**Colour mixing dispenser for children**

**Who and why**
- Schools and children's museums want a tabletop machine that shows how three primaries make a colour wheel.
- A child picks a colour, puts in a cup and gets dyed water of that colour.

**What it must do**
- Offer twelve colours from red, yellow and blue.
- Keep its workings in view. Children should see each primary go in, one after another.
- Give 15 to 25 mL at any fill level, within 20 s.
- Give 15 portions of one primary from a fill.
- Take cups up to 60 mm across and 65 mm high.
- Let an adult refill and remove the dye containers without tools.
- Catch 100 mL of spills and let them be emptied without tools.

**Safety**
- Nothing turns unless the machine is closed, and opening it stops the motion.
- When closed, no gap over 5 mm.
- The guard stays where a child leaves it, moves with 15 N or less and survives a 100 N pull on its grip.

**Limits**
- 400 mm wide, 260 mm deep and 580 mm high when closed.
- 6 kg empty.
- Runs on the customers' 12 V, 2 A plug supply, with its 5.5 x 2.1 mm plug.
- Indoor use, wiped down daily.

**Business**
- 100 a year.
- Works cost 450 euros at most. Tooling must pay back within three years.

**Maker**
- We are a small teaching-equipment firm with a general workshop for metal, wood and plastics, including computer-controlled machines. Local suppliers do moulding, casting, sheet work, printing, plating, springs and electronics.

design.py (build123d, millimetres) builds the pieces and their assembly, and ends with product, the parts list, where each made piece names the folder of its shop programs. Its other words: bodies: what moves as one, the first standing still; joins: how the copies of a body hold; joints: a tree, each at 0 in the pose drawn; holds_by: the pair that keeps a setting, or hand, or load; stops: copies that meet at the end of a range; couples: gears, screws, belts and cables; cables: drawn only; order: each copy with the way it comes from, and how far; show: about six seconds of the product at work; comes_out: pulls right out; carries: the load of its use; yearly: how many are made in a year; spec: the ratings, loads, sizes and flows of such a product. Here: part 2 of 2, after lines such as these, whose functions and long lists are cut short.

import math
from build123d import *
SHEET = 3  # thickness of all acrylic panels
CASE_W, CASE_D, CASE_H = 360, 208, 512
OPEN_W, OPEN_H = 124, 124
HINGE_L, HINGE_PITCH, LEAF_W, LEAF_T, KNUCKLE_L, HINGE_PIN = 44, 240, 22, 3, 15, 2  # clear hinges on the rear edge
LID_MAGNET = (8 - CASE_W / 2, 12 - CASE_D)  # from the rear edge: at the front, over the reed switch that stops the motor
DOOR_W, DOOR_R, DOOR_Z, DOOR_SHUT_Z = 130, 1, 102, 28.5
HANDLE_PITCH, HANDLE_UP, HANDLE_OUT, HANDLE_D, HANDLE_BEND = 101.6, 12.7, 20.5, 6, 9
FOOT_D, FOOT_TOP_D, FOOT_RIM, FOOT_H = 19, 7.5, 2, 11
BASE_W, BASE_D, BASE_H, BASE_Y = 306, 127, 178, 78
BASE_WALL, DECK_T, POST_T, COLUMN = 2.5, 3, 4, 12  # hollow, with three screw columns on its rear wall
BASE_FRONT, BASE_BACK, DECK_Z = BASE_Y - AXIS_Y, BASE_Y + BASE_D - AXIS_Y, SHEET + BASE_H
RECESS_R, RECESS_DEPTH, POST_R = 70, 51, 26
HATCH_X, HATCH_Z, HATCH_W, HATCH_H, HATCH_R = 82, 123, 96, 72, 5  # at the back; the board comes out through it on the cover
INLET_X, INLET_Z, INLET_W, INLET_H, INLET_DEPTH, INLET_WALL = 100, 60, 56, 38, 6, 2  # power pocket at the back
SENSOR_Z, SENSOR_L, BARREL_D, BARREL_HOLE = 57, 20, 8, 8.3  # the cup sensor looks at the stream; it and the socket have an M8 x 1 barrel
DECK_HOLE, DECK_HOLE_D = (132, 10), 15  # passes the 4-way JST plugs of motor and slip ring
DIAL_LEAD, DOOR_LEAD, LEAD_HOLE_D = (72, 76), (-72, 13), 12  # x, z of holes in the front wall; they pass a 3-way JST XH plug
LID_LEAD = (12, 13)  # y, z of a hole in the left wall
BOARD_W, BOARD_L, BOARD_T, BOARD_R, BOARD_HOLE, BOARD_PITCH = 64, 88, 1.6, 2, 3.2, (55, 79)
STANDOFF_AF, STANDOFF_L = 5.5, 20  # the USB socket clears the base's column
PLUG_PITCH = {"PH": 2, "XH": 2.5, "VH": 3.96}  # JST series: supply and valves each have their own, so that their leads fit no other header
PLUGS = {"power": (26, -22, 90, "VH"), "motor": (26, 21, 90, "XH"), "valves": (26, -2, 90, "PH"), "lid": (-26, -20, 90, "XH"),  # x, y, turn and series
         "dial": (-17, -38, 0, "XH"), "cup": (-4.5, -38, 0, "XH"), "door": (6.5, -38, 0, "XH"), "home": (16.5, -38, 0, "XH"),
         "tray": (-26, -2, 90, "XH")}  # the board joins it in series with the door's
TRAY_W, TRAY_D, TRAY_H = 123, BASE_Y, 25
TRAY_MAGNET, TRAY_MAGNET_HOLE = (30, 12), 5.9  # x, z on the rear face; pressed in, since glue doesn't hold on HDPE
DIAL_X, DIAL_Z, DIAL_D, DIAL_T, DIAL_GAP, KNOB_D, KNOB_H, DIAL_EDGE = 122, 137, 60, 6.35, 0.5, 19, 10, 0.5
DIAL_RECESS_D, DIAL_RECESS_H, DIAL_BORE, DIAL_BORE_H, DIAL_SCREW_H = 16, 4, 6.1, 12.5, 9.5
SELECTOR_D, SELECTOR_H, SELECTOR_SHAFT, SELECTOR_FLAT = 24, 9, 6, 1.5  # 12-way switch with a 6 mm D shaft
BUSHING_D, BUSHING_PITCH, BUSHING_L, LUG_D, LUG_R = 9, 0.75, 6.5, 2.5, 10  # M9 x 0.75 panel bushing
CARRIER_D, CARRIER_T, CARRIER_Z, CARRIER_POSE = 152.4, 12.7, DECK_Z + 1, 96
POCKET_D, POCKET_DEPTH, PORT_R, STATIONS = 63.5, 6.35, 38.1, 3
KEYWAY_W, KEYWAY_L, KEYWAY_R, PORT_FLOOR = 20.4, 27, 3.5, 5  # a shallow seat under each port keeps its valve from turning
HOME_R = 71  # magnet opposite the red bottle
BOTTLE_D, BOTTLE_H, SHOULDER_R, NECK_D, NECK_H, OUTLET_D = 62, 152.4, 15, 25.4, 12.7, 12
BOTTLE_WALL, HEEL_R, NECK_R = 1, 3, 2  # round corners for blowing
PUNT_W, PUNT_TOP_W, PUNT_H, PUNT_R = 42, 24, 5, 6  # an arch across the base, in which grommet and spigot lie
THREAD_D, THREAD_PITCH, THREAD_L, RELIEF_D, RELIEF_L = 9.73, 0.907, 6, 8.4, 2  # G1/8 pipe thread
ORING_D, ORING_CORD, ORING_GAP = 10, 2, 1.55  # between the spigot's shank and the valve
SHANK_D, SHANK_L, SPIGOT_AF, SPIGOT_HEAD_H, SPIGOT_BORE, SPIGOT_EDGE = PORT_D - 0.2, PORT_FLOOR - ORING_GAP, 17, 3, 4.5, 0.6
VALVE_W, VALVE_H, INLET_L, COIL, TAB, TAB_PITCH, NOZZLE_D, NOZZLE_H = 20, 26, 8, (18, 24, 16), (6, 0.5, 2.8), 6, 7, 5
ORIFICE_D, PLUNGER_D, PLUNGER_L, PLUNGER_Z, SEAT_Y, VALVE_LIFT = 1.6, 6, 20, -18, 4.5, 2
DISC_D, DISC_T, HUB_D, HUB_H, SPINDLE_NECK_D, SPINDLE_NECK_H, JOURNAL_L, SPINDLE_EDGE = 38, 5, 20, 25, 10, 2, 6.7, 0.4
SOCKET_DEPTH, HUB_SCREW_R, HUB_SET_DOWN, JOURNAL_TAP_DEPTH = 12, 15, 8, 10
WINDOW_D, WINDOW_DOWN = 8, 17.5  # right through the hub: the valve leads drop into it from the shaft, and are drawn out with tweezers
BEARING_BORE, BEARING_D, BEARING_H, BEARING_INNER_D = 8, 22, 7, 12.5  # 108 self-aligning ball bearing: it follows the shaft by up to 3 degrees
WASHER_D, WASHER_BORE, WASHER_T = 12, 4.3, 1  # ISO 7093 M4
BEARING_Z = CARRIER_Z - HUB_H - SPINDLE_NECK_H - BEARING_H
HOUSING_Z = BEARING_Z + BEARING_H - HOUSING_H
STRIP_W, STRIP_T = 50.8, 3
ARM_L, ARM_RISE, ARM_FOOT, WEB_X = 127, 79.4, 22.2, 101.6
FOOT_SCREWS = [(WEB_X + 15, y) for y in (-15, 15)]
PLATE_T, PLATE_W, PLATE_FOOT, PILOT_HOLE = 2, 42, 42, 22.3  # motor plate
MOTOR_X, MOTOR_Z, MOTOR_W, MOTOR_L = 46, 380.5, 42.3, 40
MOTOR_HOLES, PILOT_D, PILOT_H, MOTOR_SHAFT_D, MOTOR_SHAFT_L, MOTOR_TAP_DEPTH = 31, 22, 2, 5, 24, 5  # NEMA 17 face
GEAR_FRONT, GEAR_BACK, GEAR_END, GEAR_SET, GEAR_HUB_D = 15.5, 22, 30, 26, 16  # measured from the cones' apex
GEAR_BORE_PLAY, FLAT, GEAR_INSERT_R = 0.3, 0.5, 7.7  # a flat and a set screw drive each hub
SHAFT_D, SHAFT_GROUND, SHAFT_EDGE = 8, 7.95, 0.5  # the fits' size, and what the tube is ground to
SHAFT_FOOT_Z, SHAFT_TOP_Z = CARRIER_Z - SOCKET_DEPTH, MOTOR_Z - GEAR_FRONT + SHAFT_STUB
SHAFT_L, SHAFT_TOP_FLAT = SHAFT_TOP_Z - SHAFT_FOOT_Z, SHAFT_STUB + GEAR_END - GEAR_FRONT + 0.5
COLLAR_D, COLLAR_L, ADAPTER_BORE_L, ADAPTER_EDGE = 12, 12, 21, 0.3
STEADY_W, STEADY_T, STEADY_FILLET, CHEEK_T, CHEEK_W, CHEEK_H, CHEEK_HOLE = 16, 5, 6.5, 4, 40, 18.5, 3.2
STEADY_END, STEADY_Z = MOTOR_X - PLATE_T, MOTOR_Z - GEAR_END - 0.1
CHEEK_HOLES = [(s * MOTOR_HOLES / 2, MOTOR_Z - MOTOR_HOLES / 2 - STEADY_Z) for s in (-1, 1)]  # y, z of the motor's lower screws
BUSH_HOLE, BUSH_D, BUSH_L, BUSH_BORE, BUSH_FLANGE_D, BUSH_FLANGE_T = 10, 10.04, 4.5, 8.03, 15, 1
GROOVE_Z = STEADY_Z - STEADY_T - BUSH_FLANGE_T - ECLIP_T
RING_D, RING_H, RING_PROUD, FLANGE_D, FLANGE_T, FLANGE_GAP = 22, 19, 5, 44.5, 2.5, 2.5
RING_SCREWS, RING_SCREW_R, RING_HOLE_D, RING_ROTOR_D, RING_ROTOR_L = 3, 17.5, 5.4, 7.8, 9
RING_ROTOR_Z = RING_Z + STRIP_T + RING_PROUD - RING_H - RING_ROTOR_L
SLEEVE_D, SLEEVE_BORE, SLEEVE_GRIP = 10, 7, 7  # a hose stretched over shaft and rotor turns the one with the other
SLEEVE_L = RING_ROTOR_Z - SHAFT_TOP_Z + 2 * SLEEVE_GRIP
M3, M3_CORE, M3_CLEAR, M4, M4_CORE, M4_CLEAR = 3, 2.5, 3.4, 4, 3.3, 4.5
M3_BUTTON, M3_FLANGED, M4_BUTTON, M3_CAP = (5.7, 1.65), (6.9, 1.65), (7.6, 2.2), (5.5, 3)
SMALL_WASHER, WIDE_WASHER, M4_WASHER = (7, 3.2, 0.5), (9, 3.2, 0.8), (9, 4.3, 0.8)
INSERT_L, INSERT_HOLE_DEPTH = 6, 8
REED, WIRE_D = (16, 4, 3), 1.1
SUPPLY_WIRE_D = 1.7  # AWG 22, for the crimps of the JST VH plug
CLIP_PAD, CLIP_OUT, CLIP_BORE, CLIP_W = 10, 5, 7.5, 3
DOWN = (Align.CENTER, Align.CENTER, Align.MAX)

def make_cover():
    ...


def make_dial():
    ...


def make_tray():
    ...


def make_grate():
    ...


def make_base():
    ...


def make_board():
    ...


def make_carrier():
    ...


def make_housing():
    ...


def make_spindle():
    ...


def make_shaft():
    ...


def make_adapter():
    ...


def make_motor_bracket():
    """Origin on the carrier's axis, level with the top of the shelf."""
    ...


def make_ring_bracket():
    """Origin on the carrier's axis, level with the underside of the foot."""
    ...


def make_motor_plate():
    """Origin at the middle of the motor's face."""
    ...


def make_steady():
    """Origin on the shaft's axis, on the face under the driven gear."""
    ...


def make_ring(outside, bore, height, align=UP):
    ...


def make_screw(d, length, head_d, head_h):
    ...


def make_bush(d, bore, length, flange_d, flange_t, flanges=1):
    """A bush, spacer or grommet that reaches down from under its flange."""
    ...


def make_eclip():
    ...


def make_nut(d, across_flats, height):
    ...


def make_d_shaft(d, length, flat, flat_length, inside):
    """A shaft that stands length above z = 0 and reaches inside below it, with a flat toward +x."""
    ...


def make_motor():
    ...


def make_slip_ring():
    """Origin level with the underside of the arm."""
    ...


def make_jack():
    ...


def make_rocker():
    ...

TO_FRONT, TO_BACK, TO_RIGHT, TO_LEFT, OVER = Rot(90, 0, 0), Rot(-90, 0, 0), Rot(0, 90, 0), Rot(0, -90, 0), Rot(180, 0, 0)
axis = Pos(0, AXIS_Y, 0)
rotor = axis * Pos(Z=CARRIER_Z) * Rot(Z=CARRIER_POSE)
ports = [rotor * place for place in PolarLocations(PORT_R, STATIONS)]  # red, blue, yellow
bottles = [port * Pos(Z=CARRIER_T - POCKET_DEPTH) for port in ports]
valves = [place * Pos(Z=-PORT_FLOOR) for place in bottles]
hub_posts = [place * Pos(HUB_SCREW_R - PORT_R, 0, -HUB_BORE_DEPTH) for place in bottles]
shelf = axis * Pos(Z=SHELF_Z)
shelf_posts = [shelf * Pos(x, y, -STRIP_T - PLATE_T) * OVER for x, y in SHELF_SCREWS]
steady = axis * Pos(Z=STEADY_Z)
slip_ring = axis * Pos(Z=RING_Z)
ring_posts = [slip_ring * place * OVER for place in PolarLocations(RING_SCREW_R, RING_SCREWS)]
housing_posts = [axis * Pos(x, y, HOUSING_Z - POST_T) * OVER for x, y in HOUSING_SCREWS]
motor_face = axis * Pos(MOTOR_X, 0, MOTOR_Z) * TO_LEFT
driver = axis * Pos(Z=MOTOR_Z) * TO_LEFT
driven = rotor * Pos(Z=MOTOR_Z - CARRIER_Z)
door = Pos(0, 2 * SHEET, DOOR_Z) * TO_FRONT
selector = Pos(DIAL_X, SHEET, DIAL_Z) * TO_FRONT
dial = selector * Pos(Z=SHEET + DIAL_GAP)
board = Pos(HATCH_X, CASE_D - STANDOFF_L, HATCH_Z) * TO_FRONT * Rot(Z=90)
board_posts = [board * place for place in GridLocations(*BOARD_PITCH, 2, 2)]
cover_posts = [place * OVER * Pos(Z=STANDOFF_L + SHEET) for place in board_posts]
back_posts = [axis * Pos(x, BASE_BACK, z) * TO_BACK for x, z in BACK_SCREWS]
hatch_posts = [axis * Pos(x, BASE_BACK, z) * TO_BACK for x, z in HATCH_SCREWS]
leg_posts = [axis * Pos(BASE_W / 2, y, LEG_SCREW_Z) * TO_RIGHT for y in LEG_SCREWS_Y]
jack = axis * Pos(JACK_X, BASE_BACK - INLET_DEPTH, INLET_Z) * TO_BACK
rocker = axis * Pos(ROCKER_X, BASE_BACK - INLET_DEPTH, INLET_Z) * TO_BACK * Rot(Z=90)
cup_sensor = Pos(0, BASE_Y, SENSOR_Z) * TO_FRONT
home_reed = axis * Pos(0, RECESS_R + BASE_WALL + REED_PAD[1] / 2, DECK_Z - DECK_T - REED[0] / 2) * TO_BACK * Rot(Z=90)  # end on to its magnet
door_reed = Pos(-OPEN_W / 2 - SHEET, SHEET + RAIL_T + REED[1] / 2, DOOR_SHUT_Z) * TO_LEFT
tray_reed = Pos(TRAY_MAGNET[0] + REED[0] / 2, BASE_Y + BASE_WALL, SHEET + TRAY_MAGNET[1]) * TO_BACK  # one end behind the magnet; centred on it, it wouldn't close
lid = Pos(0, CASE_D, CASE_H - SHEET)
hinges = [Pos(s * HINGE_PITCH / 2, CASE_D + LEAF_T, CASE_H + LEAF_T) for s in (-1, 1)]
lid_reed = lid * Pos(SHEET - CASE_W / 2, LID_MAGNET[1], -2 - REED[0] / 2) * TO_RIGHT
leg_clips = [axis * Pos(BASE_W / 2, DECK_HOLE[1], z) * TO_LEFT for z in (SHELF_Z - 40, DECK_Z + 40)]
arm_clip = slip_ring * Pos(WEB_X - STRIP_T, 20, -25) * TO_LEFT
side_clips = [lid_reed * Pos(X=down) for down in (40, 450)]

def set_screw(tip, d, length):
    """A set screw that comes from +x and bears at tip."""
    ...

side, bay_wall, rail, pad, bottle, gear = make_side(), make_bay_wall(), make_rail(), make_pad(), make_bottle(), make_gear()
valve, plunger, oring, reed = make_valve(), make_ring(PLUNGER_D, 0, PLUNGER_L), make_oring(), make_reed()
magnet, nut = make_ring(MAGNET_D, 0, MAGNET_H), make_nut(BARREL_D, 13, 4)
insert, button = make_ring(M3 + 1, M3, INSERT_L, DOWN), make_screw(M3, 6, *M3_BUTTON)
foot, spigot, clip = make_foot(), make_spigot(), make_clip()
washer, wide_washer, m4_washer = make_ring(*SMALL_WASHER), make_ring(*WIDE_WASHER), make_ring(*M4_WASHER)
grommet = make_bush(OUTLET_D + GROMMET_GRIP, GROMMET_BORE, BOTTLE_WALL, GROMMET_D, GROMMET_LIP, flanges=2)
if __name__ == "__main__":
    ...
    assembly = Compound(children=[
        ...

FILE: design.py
        selector * Pos(Z=SHEET) * make_nut(BUSHING_D, 11, 2),  # Selector nut-1
        dial * make_dial(),  # Dial-1
        set_screw(dial * Rot(Z=-90) * Pos(SELECTOR_SHAFT / 2 - SELECTOR_FLAT, 0, DIAL_SCREW_H), M3, 8),  # Dial screw-1
        Pos(0, TRAY_D / 2, SHEET) * make_tray(),  # Tray-1

        Pos(0, TRAY_D / 2, TRAY_H) * make_grate(),  # Grate-1
        axis * Pos(Z=SHEET) * make_base(),  # Base-1
        *[place * insert for place in back_posts + hatch_posts],  # Insert
        *[place * make_ring(M4 + 1, M4, INSERT_L, DOWN) for place in leg_posts],  # Leg insert
        *[place * Pos(Z=SHEET) * washer for place in back_posts],  # Small washer
        *[place * Pos(Z=SHEET + SMALL_WASHER[2]) * make_screw(M3, 8, *M3_BUTTON) for place in back_posts],  # Long button screw
        Pos(HATCH_X, CASE_D, HATCH_Z) * TO_BACK * make_cover(),  # Hatch cover-1
        *[place * Pos(Z=2 * SHEET) * washer for place in hatch_posts],  # Small washer
        *[place * Pos(Z=2 * SHEET + SMALL_WASHER[2]) * make_screw(M3, 12, *M3_BUTTON) for place in hatch_posts],  # Hatch screw
        board * make_board(),  # Control board-1
        *[place * Pos(Z=BOARD_T) * button for place in board_posts],  # Button screw
        *[place * OVER * make_nut(M3, STANDOFF_AF, STANDOFF_L) for place in board_posts],  # Standoff
        *[place * washer for place in cover_posts],  # Small washer
        *[place * Pos(Z=SMALL_WASHER[2]) * make_screw(M3, 8, *M3_BUTTON) for place in cover_posts],  # Long button screw
        jack * make_jack(),  # Power socket-1
        rocker * make_rocker(),  # Power switch-1
        cup_sensor * make_screw(BARREL_D, SENSOR_L, 11, 2),  # Cup sensor-1
        *[place * Pos(Z=-wall) * OVER * nut for place, wall in ((jack, INLET_WALL), (cup_sensor, BASE_WALL))],  # Panel nut
        home_reed * reed,  # Reed switch-2
        axis * Pos(Z=HOUSING_Z) * make_housing(),  # Bearing housing-1
        *[place * washer for place in housing_posts],  # Small washer
        *[place * Pos(Z=SMALL_WASHER[2]) * make_screw(M3, 10, *M3_CAP) for place in housing_posts],  # Housing screw
        axis * Pos(Z=BEARING_Z) * make_ring(BEARING_D, BEARING_INNER_D + 0.1, BEARING_H),  # Bearing outer ring-1
        axis * Pos(Z=BEARING_Z) * make_ring(BEARING_INNER_D, BEARING_BORE, BEARING_H),  # Bearing inner ring-1
        rotor * make_spindle(),  # Spindle-1
        axis * Pos(Z=BEARING_Z) * make_ring(WASHER_D, WASHER_BORE, WASHER_T, DOWN),  # Washer-1
        axis * Pos(Z=BEARING_Z - WASHER_T) * OVER * make_screw(M4, 10, *M4_BUTTON),  # M4 button screw-3
        rotor * Pos(Z=-SOCKET_DEPTH) * make_shaft(),  # Shaft-1
        set_screw(rotor * Pos(SHAFT_D / 2 - FLAT, 0, -HUB_SET_DOWN), M4, 6),  # Spindle screw-1
        rotor * Pos(Z=GROOVE_Z - CARRIER_Z) * make_eclip(),  # E-clip-1
        rotor * make_carrier(),  # Carrier-1
        *[place * wide_washer for place in hub_posts],  # Wide washer
        *[place * Pos(Z=WIDE_WASHER[2]) * make_screw(M3, 10, *M3_BUTTON) for place in hub_posts],  # Carrier screw
        rotor * Pos(-HOME_R, 0) * magnet,  # Magnet-2
        bottles[0] * bottle,  # Red bottle-1
        bottles[1] * bottle,  # Blue bottle-1
        bottles[2] * bottle,  # Yellow bottle-1
        *[place * Pos(Z=PUNT_H + BOTTLE_WALL) * grommet for place in bottles],  # Bottle grommet
        *[place * spigot for place in bottles],  # Spigot
        *[place * valve for place in valves],  # Valve
        *[place * Pos(0, SEAT_Y, PLUNGER_Z) * TO_BACK * plunger for place in valves],  # Valve plunger
        *[place * Pos(Z=ORING_GAP / 2) * oring for place in valves],  # O-ring

        shelf * make_motor_bracket(),  # Motor bracket-1
        *[place * Pos(Z=STRIP_T) * m4_washer for place in leg_posts],  # Leg washer
        *[place * Pos(Z=STRIP_T + M4_WASHER[2]) * make_screw(M4, 10, *M4_BUTTON) for place in leg_posts],  # Leg screw
        axis * Pos(MOTOR_X, 0, MOTOR_Z) * make_motor_plate(),  # Motor plate-1
        *[place * wide_washer for place in shelf_posts],  # Wide washer
        *[place * Pos(Z=WIDE_WASHER[2]) * button for place in shelf_posts],  # Shelf screw
        steady * make_steady(),  # Steady-1
        steady * Pos(Z=-STEADY_T) * OVER * make_bush(BUSH_D, BUSH_BORE, BUSH_L, BUSH_FLANGE_D, BUSH_FLANGE_T),  # Bush-1
        *[steady * Pos(STEADY_END - CHEEK_T, y, z) * TO_LEFT * make_screw(M3, 10, *M3_BUTTON) for y, z in CHEEK_HOLES],  # Steady screw
        motor_face * make_motor(),  # Motor-1
        driver * Pos(Z=-MOTOR_X) * make_d_shaft(MOTOR_SHAFT_D, MOTOR_SHAFT_L, FLAT, 18, MOTOR_L - 5),  # Motor shaft-1
        *[motor_face * Pos(MOTOR_HOLES / 2, s * MOTOR_HOLES / 2, PLATE_T) * button for s in (-1, 1)],  # Button screw
        driver * Pos(Z=-GEAR_END) * make_adapter(),  # Adapter-1
        set_screw(driver * Pos(MOTOR_SHAFT_D / 2 - FLAT, 0, -GEAR_END - COLLAR_L / 2), M3, 4),  # Set screw-1
        *[place * gear for place in (driver, driven)],  # Mitre gear

        *[place * Pos(GEAR_INSERT_R, 0, -GEAR_SET) * TO_RIGHT * make_ring(M3 + 1, M3, 4, DOWN) for place in (driver, driven)],  # Gear insert
        set_screw(driver * Pos(MOTOR_SHAFT_D / 2 - FLAT, 0, -GEAR_SET), M3, 6),  # Long set screw-1
        set_screw(driven * Pos(SHAFT_D / 2 - FLAT, 0, -GEAR_SET), M3, 4),  # Set screw-2
        shelf * make_ring_bracket(),  # Slip ring bracket-1
        *[shelf * Pos(x, y, -STRIP_T) * OVER * button for x, y in FOOT_SCREWS],  # Button screw
        slip_ring * make_slip_ring(),  # Slip ring-1
        axis * Pos(Z=RING_ROTOR_Z) * make_ring(RING_ROTOR_D, 0, 2 * RING_ROTOR_L),  # Slip ring rotor-1
        *[place * Pos(Z=FLANGE_GAP) * OVER * make_bush(RING_HOLE_D - 0.2, 3.2, FLANGE_T - 0.5, 8, FLANGE_GAP) for place in ring_posts],  # Spacer
        *[place * Pos(Z=FLANGE_GAP + FLANGE_T) * make_screw(M3, 8, *M3_FLANGED) for place in ring_posts],  # Flanged screw
        axis * Pos(Z=SHAFT_TOP_Z - SLEEVE_GRIP) * make_ring(SLEEVE_D, SLEEVE_BORE, SLEEVE_L),  # Sleeve-1
        lid * Pos(*LID_MAGNET) * magnet,  # Magnet-3
        lid_reed * reed,  # Reed switch-3
        Pos(TRAY_MAGNET[0], TRAY_D, SHEET + TRAY_MAGNET[1]) * TO_FRONT * magnet,  # Magnet-4
        tray_reed * reed,  # Reed switch-4
        *[place * clip for place in (*leg_clips, arm_clip, *side_clips)],  # Cable clip
    ])


# ---- The product

X, Y, Z, MINUS_X, MINUS_Y, MINUS_Z = (1, 0, 0), (0, 1, 0), (0, 0, 1), (-1, 0, 0), (0, -1, 0), (0, 0, -1)
DOOR_DROP, DOOR_RISE = DOOR_SHUT_Z - DOOR_Z, SHEET + OPEN_H - DOOR_Z - HANDLE_UP - FOOT_D / 2
LID_SWING = 270
DIAGONAL = (0.7, 0.7, 0)
DYES = ("Red", "Blue", "Yellow")


def point(place, x=0, y=0, z=0):
    return tuple((place * Pos(x, y, z)).position)


def way(place, x=0, y=0, z=0):
    return tuple(Vector(point(place, x, y, z)) - place.position)


def copies(name, first, last):
    return [f"{name}-{k}" for k in range(first, last + 1)]


def put(names, towards, travel):
    return {"put": [names] if isinstance(names, str) else names, "from": towards, "travel": travel}


def made(folder, material, finish, **more):
    return {"folder": folder, "material": material, "finish": finish, **more}


def wire(*through, body="frame", d=WIRE_D):
    return {"d": d, "finish": "light grey plastic", "through": [[body, at, towards] for at, towards in through]}


def to_plug(name, pin):
    """The end of a wire: into its connector on the board, pin pitches from the middle."""
    x, y, turn, series = PLUGS[name]
    pad = board * Pos(x, y, BOARD_T) * Rot(Z=turn) * Pos(X=pin * PLUG_PITCH[series])
    return (point(pad, z=20), Y), (point(pad), Y)


def ribbon(plug, cores, across, *through):
    """Wires side by side, from a part to its connector."""
    pins = [k - (cores - 1) / 2 for k in range(cores)]
    return [wire(*[(tuple(Vector(at) + Vector(across) * pin * WIRE_D), towards) for at, towards in through], *to_plug(plug, pin)) for pin in pins]


def valve_wire(k, side):
    """From the slip ring's rotor down the hollow shaft, out of the nearer end of the spindle's window and to a tab of valve k."""
    hub, y, out = ports[k] * Pos(X=-PORT_R), side * WIRE_D / 2, (1, 1, -1)[k]
    return wire(*[(point(hub, 1, y, z - CARRIER_Z), MINUS_Z) for z in (RING_ROTOR_Z, SHAFT_TOP_Z, SHAFT_FOOT_Z)],
                *[(point(rotor, (1 - 2 * k % 4) * WIRE_D + y, out * r, -WINDOW_DOWN), way(rotor, y=out)) for r in (SHAFT_D / 2, HUB_D / 2 + 2)],
                (point(valves[k], -COIL[0] / 2 - TAB[0], (VALVE_W + COIL[1] + side * TAB_PITCH) / 2, PLUNGER_Z), way(valves[k], x=1)), body="turntable")


def down_the_leg(y):
    """From the shelf's rear edge, down the inside of the leg and through the deck."""
    edge, (hole_x, hole_y) = STRIP_W / 2 + 3, DECK_HOLE
    return ((point(shelf, WEB_X - 8, edge + y, 2), MINUS_Z), (point(shelf, WEB_X + 10, edge - 8 + y, -12), X),
            *[(point(clip, 0, y, CLIP_OUT), MINUS_Z) for clip in leg_clips],
            (point(axis, hole_x, hole_y + y, DECK_Z + 3), MINUS_Z), (point(axis, hole_x, hole_y + y, DECK_Z - 20), MINUS_Z))


def through_front(x, z):
    return ((x, BASE_Y - 5, z), Y), ((x, BASE_Y + 10, z), Y)


STAINLESS = {"finish": "stainless steel", "material": "stainless steel 304"}
MOTOR = "stepper motor NEMA 17, 200 steps, 0.4 N m, 12 V 5 W"
VALVE = "direct-acting solenoid valve, normally closed, G1/8 female inlet with strainer, orifice 1.6, EPDM seat, 2.8 mm tabs, 12 V 3 W"
HINGE = "clear acrylic hinge 44 x 44"
BEARING = "self-aligning ball bearing 108, 8 x 22 x 7"
SLIP_RING = "capsule slip ring 22 mm, 6 circuits, 2 A"
SELECTOR = "rotary switch, 12 detents, with resistor ladder, 5 V"

product = {
    "name": "Colour mixing dispenser",
    "yearly": 100,
    "pieces": {
        "Floor": made("floor", "acrylic", "clear"),
        "Front": made("front", "acrylic", "clear"),
        "Back": made("back", "acrylic", "clear"),
        "Hatch cover": made("cover", "acrylic", "clear"),
        "Side": made("side", "acrylic", "clear"),
        "Lid": made("lid", "acrylic", "clear"),
        "Bay wall": made("bay_wall", "acrylic", "clear"),
        "Door": made("door", "acrylic", "clear"),
        "Rail": made("rail", "acrylic", "clear"),
        "Felt pad": made("pad", "felt", "light grey felt"),
        "Handle": made("handle", "stainless steel 304", "blackened steel"),
        "Handle foot": made("foot", "acetal (POM)", "black plastic"),
        "Dial": made("dial", "acetal (POM)", "#c8181c plastic"),
        "Tray": made("tray", "HDPE", "black plastic"),
        "Grate": made("grate", "acetal (POM)", "black plastic"),
        "Base": made("base", "PETG", "#b4b4b8 plastic"),
        "Control board": {"folder": "board", "material": "FR4"},
        "Bearing housing": made("housing", "aluminium 6061-T6", "aluminium"),
        "Spindle": made("spindle", "aluminium 6061-T6", "aluminium"),
        "Shaft": made("shaft", "stainless steel 304", "blackened steel"),
        "Carrier": made("carrier", "acrylic", "#d4d4d6 plastic"),
        "Red bottle": made("bottle", "PETG", "translucent #c0848c plastic"),
        "Blue bottle": made("bottle", "PETG", "translucent #5668b8 plastic"),
        "Yellow bottle": made("bottle", "PETG", "translucent #a8a838 plastic"),
        "Spigot": made("spigot", "acetal (POM)", "#d4d4d6 plastic",
                       threads=[{"male": True, "d": THREAD_D, "pitch": THREAD_PITCH, "from": (0, 0, -SHANK_L - RELIEF_L), "to": (0, 0, -PORT_FLOOR - THREAD_L)}]),
        "Motor bracket": made("motor_bracket", "aluminium 5052-H32", "aluminium"),
        "Slip ring bracket": made("ring_bracket", "aluminium 5052-H32", "aluminium"),
        "Motor plate": made("motor_plate", "aluminium 5052-H32", "aluminium"),
        "Steady": made("steady", "aluminium 6061-T6", "aluminium"),
        "Adapter": made("adapter", "aluminium 6061-T6", "aluminium"),
        "Mitre gear": made("gear", "PA12", "#b9b9b9 plastic"),
        "Motor": {"bought": MOTOR, "finish": "#a0a0a0 paint", "material": "steel", "grams": 260,
                  "threads": [{"male": False, "d": M3, "pitch": 0.5, "from": point(p), "to": point(p, z=-MOTOR_TAP_DEPTH)} for p in GridLocations(MOTOR_HOLES, MOTOR_HOLES, 2, 2)]},
        "Motor shaft": {"bought": MOTOR, "finish": "steel", "material": "steel", "grams": 9},
        "Valve": {"bought": VALVE, "finish": "black plastic", "material": "acetal (POM)", "grams": 45,
                  "threads": [{"male": False, "d": THREAD_D, "pitch": THREAD_PITCH, "from": (0, 0, 0), "to": (0, 0, -INLET_L)}]},
        "Valve plunger": {"bought": VALVE, "finish": "steel", "material": "stainless steel 430", "grams": 5},
        "Slip ring": {"bought": SLIP_RING, "finish": "#303030 plastic", "material": "ABS", "grams": 20},
        "Slip ring rotor": {"bought": SLIP_RING, "finish": "#303030 plastic", "material": "ABS", "grams": 3},
        "Selector": {"bought": SELECTOR, "finish": "grey plastic", "material": "PA6", "grams": 15,
                     "threads": [{"male": True, "d": BUSHING_D, "pitch": BUSHING_PITCH, "from": (0, 0, 0), "to": (0, 0, BUSHING_L)}]},
        "Selector shaft": {"bought": SELECTOR, "finish": "steel", "material": "steel", "grams": 5},
        "Selector nut": {"bought": "panel nut M9 x 0.75", "finish": "steel", "material": "brass", "grams": 0.7,
                         "threads": [{"male": False, "d": BUSHING_D, "pitch": BUSHING_PITCH, "from": (0, 0, 0), "to": (0, 0, 2)}]},
        "Cup sensor": {"bought": "reflective light sensor M8 x 1, range 40 mm, 5 V", "finish": "grey plastic", "material": "PA6", "grams": 6,
                       "threads": [{"male": True, "d": BARREL_D, "pitch": 1, "from": (0, 0, 0), "to": (0, 0, -SENSOR_L)}]},
        "Reed switch": {"bought": "moulded reed switch 16 x 4 x 3, 10 AT, 5 V", "finish": "light grey plastic", "material": "ABS", "grams": 1},
        "Bush": {"bought": "flanged polymer plain bush 8 x 10 x 5.5", "finish": "#404040 plastic", "material": "PA6", "grams": 0.4},
        "Sleeve": {"bought": "clear polyurethane hose 10 x 7", "finish": "clear", "material": "TPU", "grams": 2.7},
        "Bottle grommet": {"bought": "grommet for a 12 mm hole in 1 mm, bore 8", "finish": "black rubber", "material": "rubber EPDM", "grams": 0.5},
        "Hinge": {"bought": HINGE, "finish": "clear", "material": "acrylic", "grams": 4},
        "Hinge leaf": {"bought": HINGE, "finish": "clear", "material": "acrylic", "grams": 3},
        "Standoff": {"bought": "hexagon spacer M3 x 20, tapped through", "finish": "brass", "material": "brass", "grams": 3.2,
                     "threads": [{"male": False, "d": M3, "pitch": 0.5, "from": (0, 0, 0), "to": (0, 0, STANDOFF_L)}]},
        "Cable clip": {"bought": "self-adhesive mount 10 x 10 with cable tie", "finish": "clear", "material": "PC", "grams": 0.3},
        "Spacer": {"bought": "shouldered spacer M3, collar 8 x 2.5, spigot 5.2 x 2", "finish": "black plastic", "material": "PA6", "grams": 0.1},
        "Power socket": {"bought": "JACK 5.5x2.1"},
        "Power switch": {"bought": "SWITCH rocker"},
        "Panel nut": {"bought": "ISO4035 M8x1"},
        "Bearing outer ring": {"bought": BEARING, "finish": "steel", "material": "bearing steel 100Cr6", "grams": 10},
        "Bearing inner ring": {"bought": BEARING, "finish": "steel", "material": "bearing steel 100Cr6", "grams": 4},
        "E-clip": {"bought": "DIN6799 7"},
        "Wide washer": {"bought": "large washer 3.2 x 9 x 0.8", **STAINLESS},
        "Washer": {"bought": "large washer 4.3 x 12 x 1", **STAINLESS},
        "O-ring": {"bought": "ORING 10x2", "material": "rubber EPDM"},
        "Magnet": {"bought": "MAGNET 6x3"},
        "Small washer": {"bought": "ISO7089 M3", **STAINLESS},
        "Insert": {"bought": "INSERT M3x6"},
        "Leg insert": {"bought": "INSERT M4x6"},
        "Gear insert": {"bought": "INSERT M3x4"},
        "Handle washer": {"bought": "ISO7089 M4", **STAINLESS},
        "Leg washer": {"bought": "ISO7089 M4", **STAINLESS},
        # The screws of turntable, head, handle and dial are bought with a nylon locking patch
        "M4 button screw": {"bought": "ISO7380 M4x10", **STAINLESS},
        "Leg screw": {"bought": "ISO7380 M4x10", **STAINLESS},
        "Shelf screw": {"bought": "ISO7380 M3x6", **STAINLESS},
        "Steady screw": {"bought": "ISO7380 M3x10", **STAINLESS},
        "Button screw": {"bought": "ISO7380 M3x6", **STAINLESS},
        "Long button screw": {"bought": "ISO7380 M3x8", **STAINLESS},
        "Flanged screw": {"bought": "flanged button head screw M3 x 8", **STAINLESS, "grams": 0.6,
                          "threads": [{"male": True, "d": M3, "pitch": 0.5, "from": (0, 0, 0), "to": (0, 0, -8)}]},
        "Hatch screw": {"bought": "ISO7380 M3x12", **STAINLESS},
        "Housing screw": {"bought": "ISO4762 M3x10", **STAINLESS},
        "Carrier screw": {"bought": "ISO7380 M3x10", **STAINLESS},
        "Set screw": {"bought": "ISO4026 M3x4", **STAINLESS},
        "Long set screw": {"bought": "ISO4026 M3x6", **STAINLESS},
        "Dial screw": {"bought": "ISO4026 M3x8", **STAINLESS},
        "Spindle screw": {"bought": "ISO4026 M4x6", **STAINLESS},
    },
    "bodies": {
        "frame": ["Floor-1"],
        "motor shaft": ["Motor shaft-1", "Adapter-1", "Mitre gear-1", "Gear insert-1", "Set screw-1", "Long set screw-1"],
        "turntable": ["Spindle-1", "Bearing inner ring-1", "Washer-1", "M4 button screw-3", "Shaft-1", "Spindle screw-1", "Carrier-1", "Magnet-2", "Mitre gear-2", "Gear insert-2", "Set screw-2",
                      *copies("Carrier screw", 1, 3), *copies("Valve", 1, 3), *copies("O-ring", 1, 3), *[f"{dye} bottle-1" for dye in DYES],
                      *copies("Wide washer", 1, 3), *copies("Spigot", 1, 3), *copies("Bottle grommet", 1, 3), "E-clip-1", "Sleeve-1", "Slip ring rotor-1"],
        **{f"{dye} plunger": [f"Valve plunger-{k}"] for k, dye in enumerate(DYES, 1)},
        "door": ["Door-1", "Handle-1", "Magnet-1", *copies("Handle foot", 1, 2), *copies("Handle washer", 1, 2), *copies("M4 button screw", 1, 2)],
        "dial": ["Dial-1", "Selector shaft-1", "Dial screw-1"],
        "tray": ["Tray-1", "Grate-1", "Magnet-4"],
        "lid": ["Lid-1", "Magnet-3", *copies("Hinge leaf", 1, 2)],
    },
    "joins": [
        *[[panel, "Floor-1", "glue"] for panel in ("Front-1", "Back-1", "Side-1", "Side-2", "Bay wall-1", "Bay wall-2")],
        *[[f"Side-{k}", panel, "glue"] for k in (1, 2) for panel in ("Front-1", "Back-1")],
        *[[f"{a}-{k}", b.format(k), "glue"] for k in (1, 2) for a, b in (("Rail", "Front-1"), ("Bay wall", "Rail-{}"), ("Felt pad", "Rail-{}"))],
        *[[f"{leaf}-{k}", panel, "glue"] for k in (1, 2) for leaf, panel in (("Hinge", "Back-1"), ("Hinge leaf", "Lid-1"))],
        *[[f"Bottle grommet-{k}", piece, "snap"] for k, dye in enumerate(DYES, 1) for piece in (f"{dye} bottle-1", f"Spigot-{k}")],
        *[[insert, "Base-1", "press"] for insert in copies("Insert", 1, 6) + copies("Leg insert", 1, 3)],  # knurled inserts are melted in
        *[[f"Gear insert-{k}", f"Mitre gear-{k}", "press"] for k in (1, 2)],  # melted in likewise
        *[[f"Magnet-{k}", seat, "glue"] for k, seat in enumerate(("Door-1", "Carrier-1", "Lid-1"), 1)],
        *[[f"Reed switch-{k}", seat, "glue"] for k, seat in enumerate(("Bay wall-1", "Base-1", "Side-1", "Base-1"), 1)],
        *[[f"Cable clip-{k}", seat, "glue"] for k, seat in enumerate(("Motor bracket-1", "Motor bracket-1", "Slip ring bracket-1", "Side-1", "Side-1"), 1)],
        ["Bearing outer ring-1", "Bearing housing-1", "glue"], ["Bearing inner ring-1", "Spindle-1", "press"], ["Bush-1", "Steady-1", "press"],
        ["Sleeve-1", "Slip ring rotor-1", "press"], ["Sleeve-1", "Shaft-1", "press"], ["E-clip-1", "Shaft-1", "snap"],
        ["Power switch-1", "Base-1", "snap"], ["Grate-1", "Tray-1", "rests"], ["Magnet-4", "Tray-1", "press"],
    ],

    "joints": [
        {"name": "motor", "type": "hinge", "on": "frame", "moves": "motor shaft", "at": point(motor_face), "axis": X, "holds_by": ["Motor-1", "Motor shaft-1"]},
        {"name": "index", "type": "hinge", "on": "frame", "moves": "turntable", "at": point(axis, z=BEARING_Z + BEARING_H / 2), "axis": Z},
        *[{"name": f"{dye} valve", "type": "slide", "on": "turntable", "moves": f"{dye} plunger", "at": point(place, 0, SEAT_Y, PLUNGER_Z), "axis": way(place, y=1),
           "range": [0, VALVE_LIFT], "holds_by": [f"Valve-{k}", f"Valve plunger-{k}"]} for k, (dye, place) in enumerate(zip(DYES, valves), 1)],
        {"name": "door", "type": "slide", "on": "frame", "moves": "door", "at": point(door), "axis": Z, "range": [DOOR_DROP, DOOR_RISE], "holds_by": ["Felt pad-1", "Door-1"]},
        {"name": "dial", "type": "hinge", "on": "frame", "moves": "dial", "at": point(selector), "axis": Y, "holds_by": ["Selector-1", "Selector shaft-1"]},
        {"name": "tray", "type": "slide", "on": "frame", "moves": "tray", "at": (0, 0, SHEET), "axis": MINUS_Y, "range": [0, TRAY_D], "comes_out": True},
        # The lid folds right over and hangs behind the case; its reed switch opens within the first 6 degrees
        {"name": "lid", "type": "hinge", "on": "frame", "moves": "lid", "at": point(hinges[0]), "axis": MINUS_X, "range": [0, LID_SWING], "holds_by": "hand"},
    ],
    "stops": [
        {"joint": "door", "at": DOOR_DROP, "between": ["Door-1", "Bay wall-1"]},
        {"joint": "door", "at": DOOR_RISE, "between": ["Handle foot-1", "Front-1"]},
        {"joint": "lid", "at": 0, "between": ["Lid-1", "Front-1"]},
        {"joint": "lid", "at": LID_SWING, "between": ["Hinge leaf-1", "Hinge-1"]},
        {"joint": "tray", "at": 0, "between": ["Tray-1", "Base-1"]},
        *[{"joint": f"{dye} valve", "at": at, "between": [f"Valve plunger-{k}", f"Valve-{k}"]} for k, dye in enumerate(DYES, 1) for at in (0, VALVE_LIFT)],
    ],
    "couples": [
        {"follows": "index", "drive": "motor", "ratio": 1, "between": ["Mitre gear-2", "Mitre gear-1"]},
    ],

    "cables": [
        *[valve_wire(k, side) for k in range(STATIONS) for side in (-1, 1)],
        # The slip ring's three 12 V leads are spliced into one where they leave it
        *ribbon("valves", 4, DIAGONAL, (point(slip_ring, RING_D / 2 - 1, 0, -8), X), (point(slip_ring, WEB_X - 25, 12, -4), X),
                (point(arm_clip, z=CLIP_OUT), MINUS_Z), *down_the_leg(1.5)),
        *ribbon("motor", 4, X, (point(axis, MOTOR_X + MOTOR_L - 8, MOTOR_W / 2, MOTOR_Z - 8), Y), *down_the_leg(-1.5)),
        # All leads are long enough to lay the board outside its hatch; drawn without that slack
        *ribbon("dial", 3, X, (point(selector, -6, -6, -SELECTOR_H), Y), *through_front(*DIAL_LEAD)),
        *ribbon("cup", 3, X, (point(cup_sensor, z=-SENSOR_L), Y)),
        *ribbon("door", 2, X, (point(door_reed, -REED[0] / 2, 0, REED[2] / 2), MINUS_Z), ((DOOR_LEAD[0], 30, DOOR_LEAD[1]), Y), *through_front(*DOOR_LEAD)),
        *ribbon("lid", 2, Y, (point(lid_reed, REED[0] / 2, 0, REED[2] / 2), MINUS_Z), *[(point(clip, z=CLIP_OUT), MINUS_Z) for clip in side_clips],
                *[(point(axis, x, *LID_LEAD), X) for x in (-BASE_W / 2 - 3, -BASE_W / 2 + 10, HATCH_X - HATCH_W / 2)]),
        *ribbon("home", 2, Y, (point(home_reed, REED[0] / 2, 0, REED[2] / 2), MINUS_Z), (point(axis, HATCH_X, RECESS_R + 10, HATCH_Z + 15), X)),
        *ribbon("tray", 2, Z, (point(tray_reed, REED[0] / 2, 0, REED[2] / 2), X)),
        wire((point(jack, 2, 0, -13), MINUS_Y), (point(rocker, -3.5, 0, -17), Y), d=SUPPLY_WIRE_D),
        wire((point(rocker, 3.5, 0, -17), MINUS_Y), *to_plug("power", -0.5), d=SUPPLY_WIRE_D),
        wire((point(jack, -2, 0, -13), MINUS_Y), *to_plug("power", 0.5), d=SUPPLY_WIRE_D),
    ],
    "order": [
        {"group": "bearing", "steps": [{"put": ["Bearing housing-1"]}, put(["Bearing outer ring-1", "Bearing inner ring-1"], Z, 15)]},
        *[{"group": f"gear {k}", "steps": [{"put": [f"Mitre gear-{k}"]}, put(f"Gear insert-{k}", way(place, x=1), 20)]} for k, place in enumerate((driver, driven), 1)],
        *[{"group": f"{dye} bottle", "steps": [{"put": [f"{dye} bottle-1"]}, put(f"Bottle grommet-{k}", MINUS_Z, 15)]} for k, dye in enumerate(DYES, 1)],
        {"group": "turntable", "steps": [
            {"put": ["Spindle-1"]}, put("Shaft-1", Z, 20), put("Spindle screw-1", way(rotor, x=1), 12),
            put("@bearing", MINUS_Z, 20), put("Washer-1", MINUS_Z, 12), put("M4 button screw-3", MINUS_Z, 20),
            put("Carrier-1", Z, SHAFT_L), put(copies("Wide washer", 1, 3), Z, 15), put(copies("Carrier screw", 1, 3), Z, 25),
            put("Magnet-2", MINUS_Z, 10), put("E-clip-1", way(rotor, x=-1), 15),
            *[put([f"Valve-{k}", f"Valve plunger-{k}"], MINUS_Z, 40) for k in (1, 2, 3)], put(copies("O-ring", 1, 3), Z, 15), put(copies("Spigot", 1, 3), Z, 25)]},
        {"group": "arm", "steps": [
            {"put": ["Slip ring bracket-1"]}, put(copies("Spacer", 1, 3), MINUS_Z, 100), put(["Slip ring-1", "Slip ring rotor-1"], MINUS_Z, 100),
            put(copies("Flanged screw", 1, 3), MINUS_Z, 100), put("Sleeve-1", MINUS_Z, 20), put("Cable clip-3", MINUS_X, 15)]},
        {"group": "steady", "steps": [{"put": ["Steady-1"]}, put("Bush-1", MINUS_Z, 15)]},
        {"group": "head", "steps": [
            {"put": ["Motor plate-1"]}, put(["Motor-1", "Motor shaft-1"], X, 50), put(copies("Button screw", 5, 6), MINUS_X, 15),
            put("@steady", MINUS_Z, 30), put(copies("Steady screw", 1, 2), MINUS_X, 20),
            put("Adapter-1", MINUS_X, 30), put("Set screw-1", way(driver, x=1), 10), put("@gear 1", MINUS_X, 30), put("Long set screw-1", way(driver, x=1), 10),
            put("@gear 2", MINUS_X, 40), put("Motor bracket-1", X, 50), put(copies("Wide washer", 4, 7), MINUS_Z, 10), put(copies("Shelf screw", 1, 4), MINUS_Z, 15),
            put(copies("Cable clip", 1, 2), MINUS_X, 15)]},
        {"group": "works", "steps": [
            {"put": ["Base-1"]}, put(copies("Insert", 1, 6), Y, 10), put(copies("Leg insert", 1, 3), X, 10),
            put(["Reed switch-2", "Reed switch-4"], MINUS_Z, BASE_H),
            put(["Power socket-1", "Power switch-1"], Y, 30), {"put": ["Panel nut-1"], "path": [(0, -15, 0), (0, 0, -80)]},
            put("@turntable", Z, 45), put(copies("Small washer", 11, 13), MINUS_Z, HOUSING_Z), put(copies("Housing screw", 1, 3), MINUS_Z, HOUSING_Z + 10),
            put("Cup sensor-1", MINUS_Y, 30), {"put": ["Panel nut-2"], "path": [(0, 22, 0), (0, 0, -80)]},
            *[put(f"@{dye} bottle", Z, BOTTLE_H + 45) for dye in DYES],
            # The head is lowered onto the shaft's clip, and its screws are tightened with a 1 mm shim under the carrier's rim
            put("@head", Z, 40), put(copies("Leg washer", 1, 3), X, 10), put(copies("Leg screw", 1, 3), X, 15), put("Set screw-2", way(rotor, x=1), 12),
            # The slip ring's leads are fed down the open shaft before its sleeve is pushed on; their receptacles are crimped on below
            put("@arm", Z, 60), put(copies("Button screw", 7, 8), MINUS_Z, 15)]},
        {"group": "door", "steps": [
            {"put": ["Handle-1"]}, put(copies("Handle foot", 1, 2), Y, 15), put("Door-1", Y, 10),
            put(copies("Handle washer", 1, 2), Y, 10), put(copies("M4 button screw", 1, 2), Y, 15), put("Magnet-1", Y, 10)]},
        *[{"group": f"rail {k}", "steps": [{"put": [f"Rail-{k}"]}, put(f"Felt pad-{k}", MINUS_Y, 10)]} for k in (1, 2)],
        {"group": "front", "steps": [
            {"put": ["Front-1"]}, put("@door", Y, 40), put("@rail 1", Y, 20), put("@rail 2", Y, 20),
            put(["Selector-1", "Selector shaft-1"], Y, 30), put("Selector nut-1", MINUS_Y, 25), put("Dial-1", MINUS_Y, 25), put("Dial screw-1", MINUS_Z, 15)]},
        {"put": ["Floor-1"]}, put("@front", Z, 20), put(copies("Bay wall", 1, 2), Y, 20), put("Reed switch-1", MINUS_X, 15),
        put(copies("Side", 1, 2), Z, 20), put(["Reed switch-3", *copies("Cable clip", 4, 5)], X, 15), put("Back-1", Y, 20),
        put("@works", Z, CASE_H), put(copies("Small washer", 1, 4), Y, 10), put(copies("Long button screw", 1, 4), Y, 15),
        {"group": "hatch", "steps": [
            {"put": ["Hatch cover-1"]}, put(copies("Standoff", 1, 4), MINUS_Y, 15), put(copies("Small washer", 7, 10), Y, 10), put(copies("Long button screw", 5, 8), Y, 15),
            put("Control board-1", MINUS_Y, 15), put(copies("Button screw", 1, 4), MINUS_Y, 20)]},
        put("@hatch", Y, 50), put(copies("Small washer", 5, 6), Y, 10), put(copies("Hatch screw", 1, 2), Y, 20),  # once the leads are plugged in
        {"group": "tray", "steps": [{"put": ["Tray-1"]}, put("Magnet-4", Y, 10), put("Grate-1", Z, 10)]}, put("@tray", MINUS_Y, TRAY_D + 5),
        {"group": "lid", "steps": [{"put": ["Lid-1"]}, put("Magnet-3", Z, 10)]}, put("@lid", Z, 20),
        *[put([f"Hinge-{k}", f"Hinge leaf-{k}"], (0, 0.7, 0.7), 20) for k in (1, 2)],
    ],
    "show": [
        {"move": {"dial": 180}, "seconds": 0.8}, {"move": {"door": DOOR_DROP}, "seconds": 0.8},
        {"move": {"motor": 150 - CARRIER_POSE}, "seconds": 0.7}, {"move": {"Blue valve": VALVE_LIFT}, "seconds": 0.3}, {"move": {"Blue valve": 0}, "seconds": 0.3},
        {"move": {"motor": 30 - CARRIER_POSE}, "seconds": 1}, {"move": {"Yellow valve": VALVE_LIFT}, "seconds": 0.3}, {"move": {"Yellow valve": 0}, "seconds": 0.3},
        {"move": {"motor": -90 - CARRIER_POSE}, "seconds": 1}, {"move": {"door": 0}, "seconds": 0.8},
    ],
    "carries": [{"on": [f"{dye} bottle-1" for dye in DYES], "newtons": 12}],  # three full bottles
    "spec": {
        "size": [CASE_W, None, CASE_H + 2 * LEAF_T], "grams": 4500, "volts": 12, "watts": 12,
        "loads": [*[{"on": "Handle-1", "newtons": 100, "way": towards, "at": point(door, 0, HANDLE_UP, SHEET + HANDLE_OUT)} for towards in (Z, MINUS_Y)],
                  {"on": "Dial-1", "newtons": 50, "way": MINUS_Z, "at": point(dial, z=DIAL_T + KNOB_H)}, {"joint": "index", "newton_metres": 0.4}],
        "mates": [["Motor plate-1", "NEMA 17"], ["Spigot-1", "G1/8"]],
        "flows": [{"of": "water", "bar": 0.017, "in": point(bottle, z=BOTTLE_H - NECK_H / 2), "out": point(valve, z=-VALVE_H - NOZZLE_H / 2),
                   "open": {f"{dye} valve": VALVE_LIFT}, "shut": {f"{dye} valve": 0}, "bore": ORIFICE_D} for dye, bottle, valve in zip(DYES, bottles, valves)],
    },
}
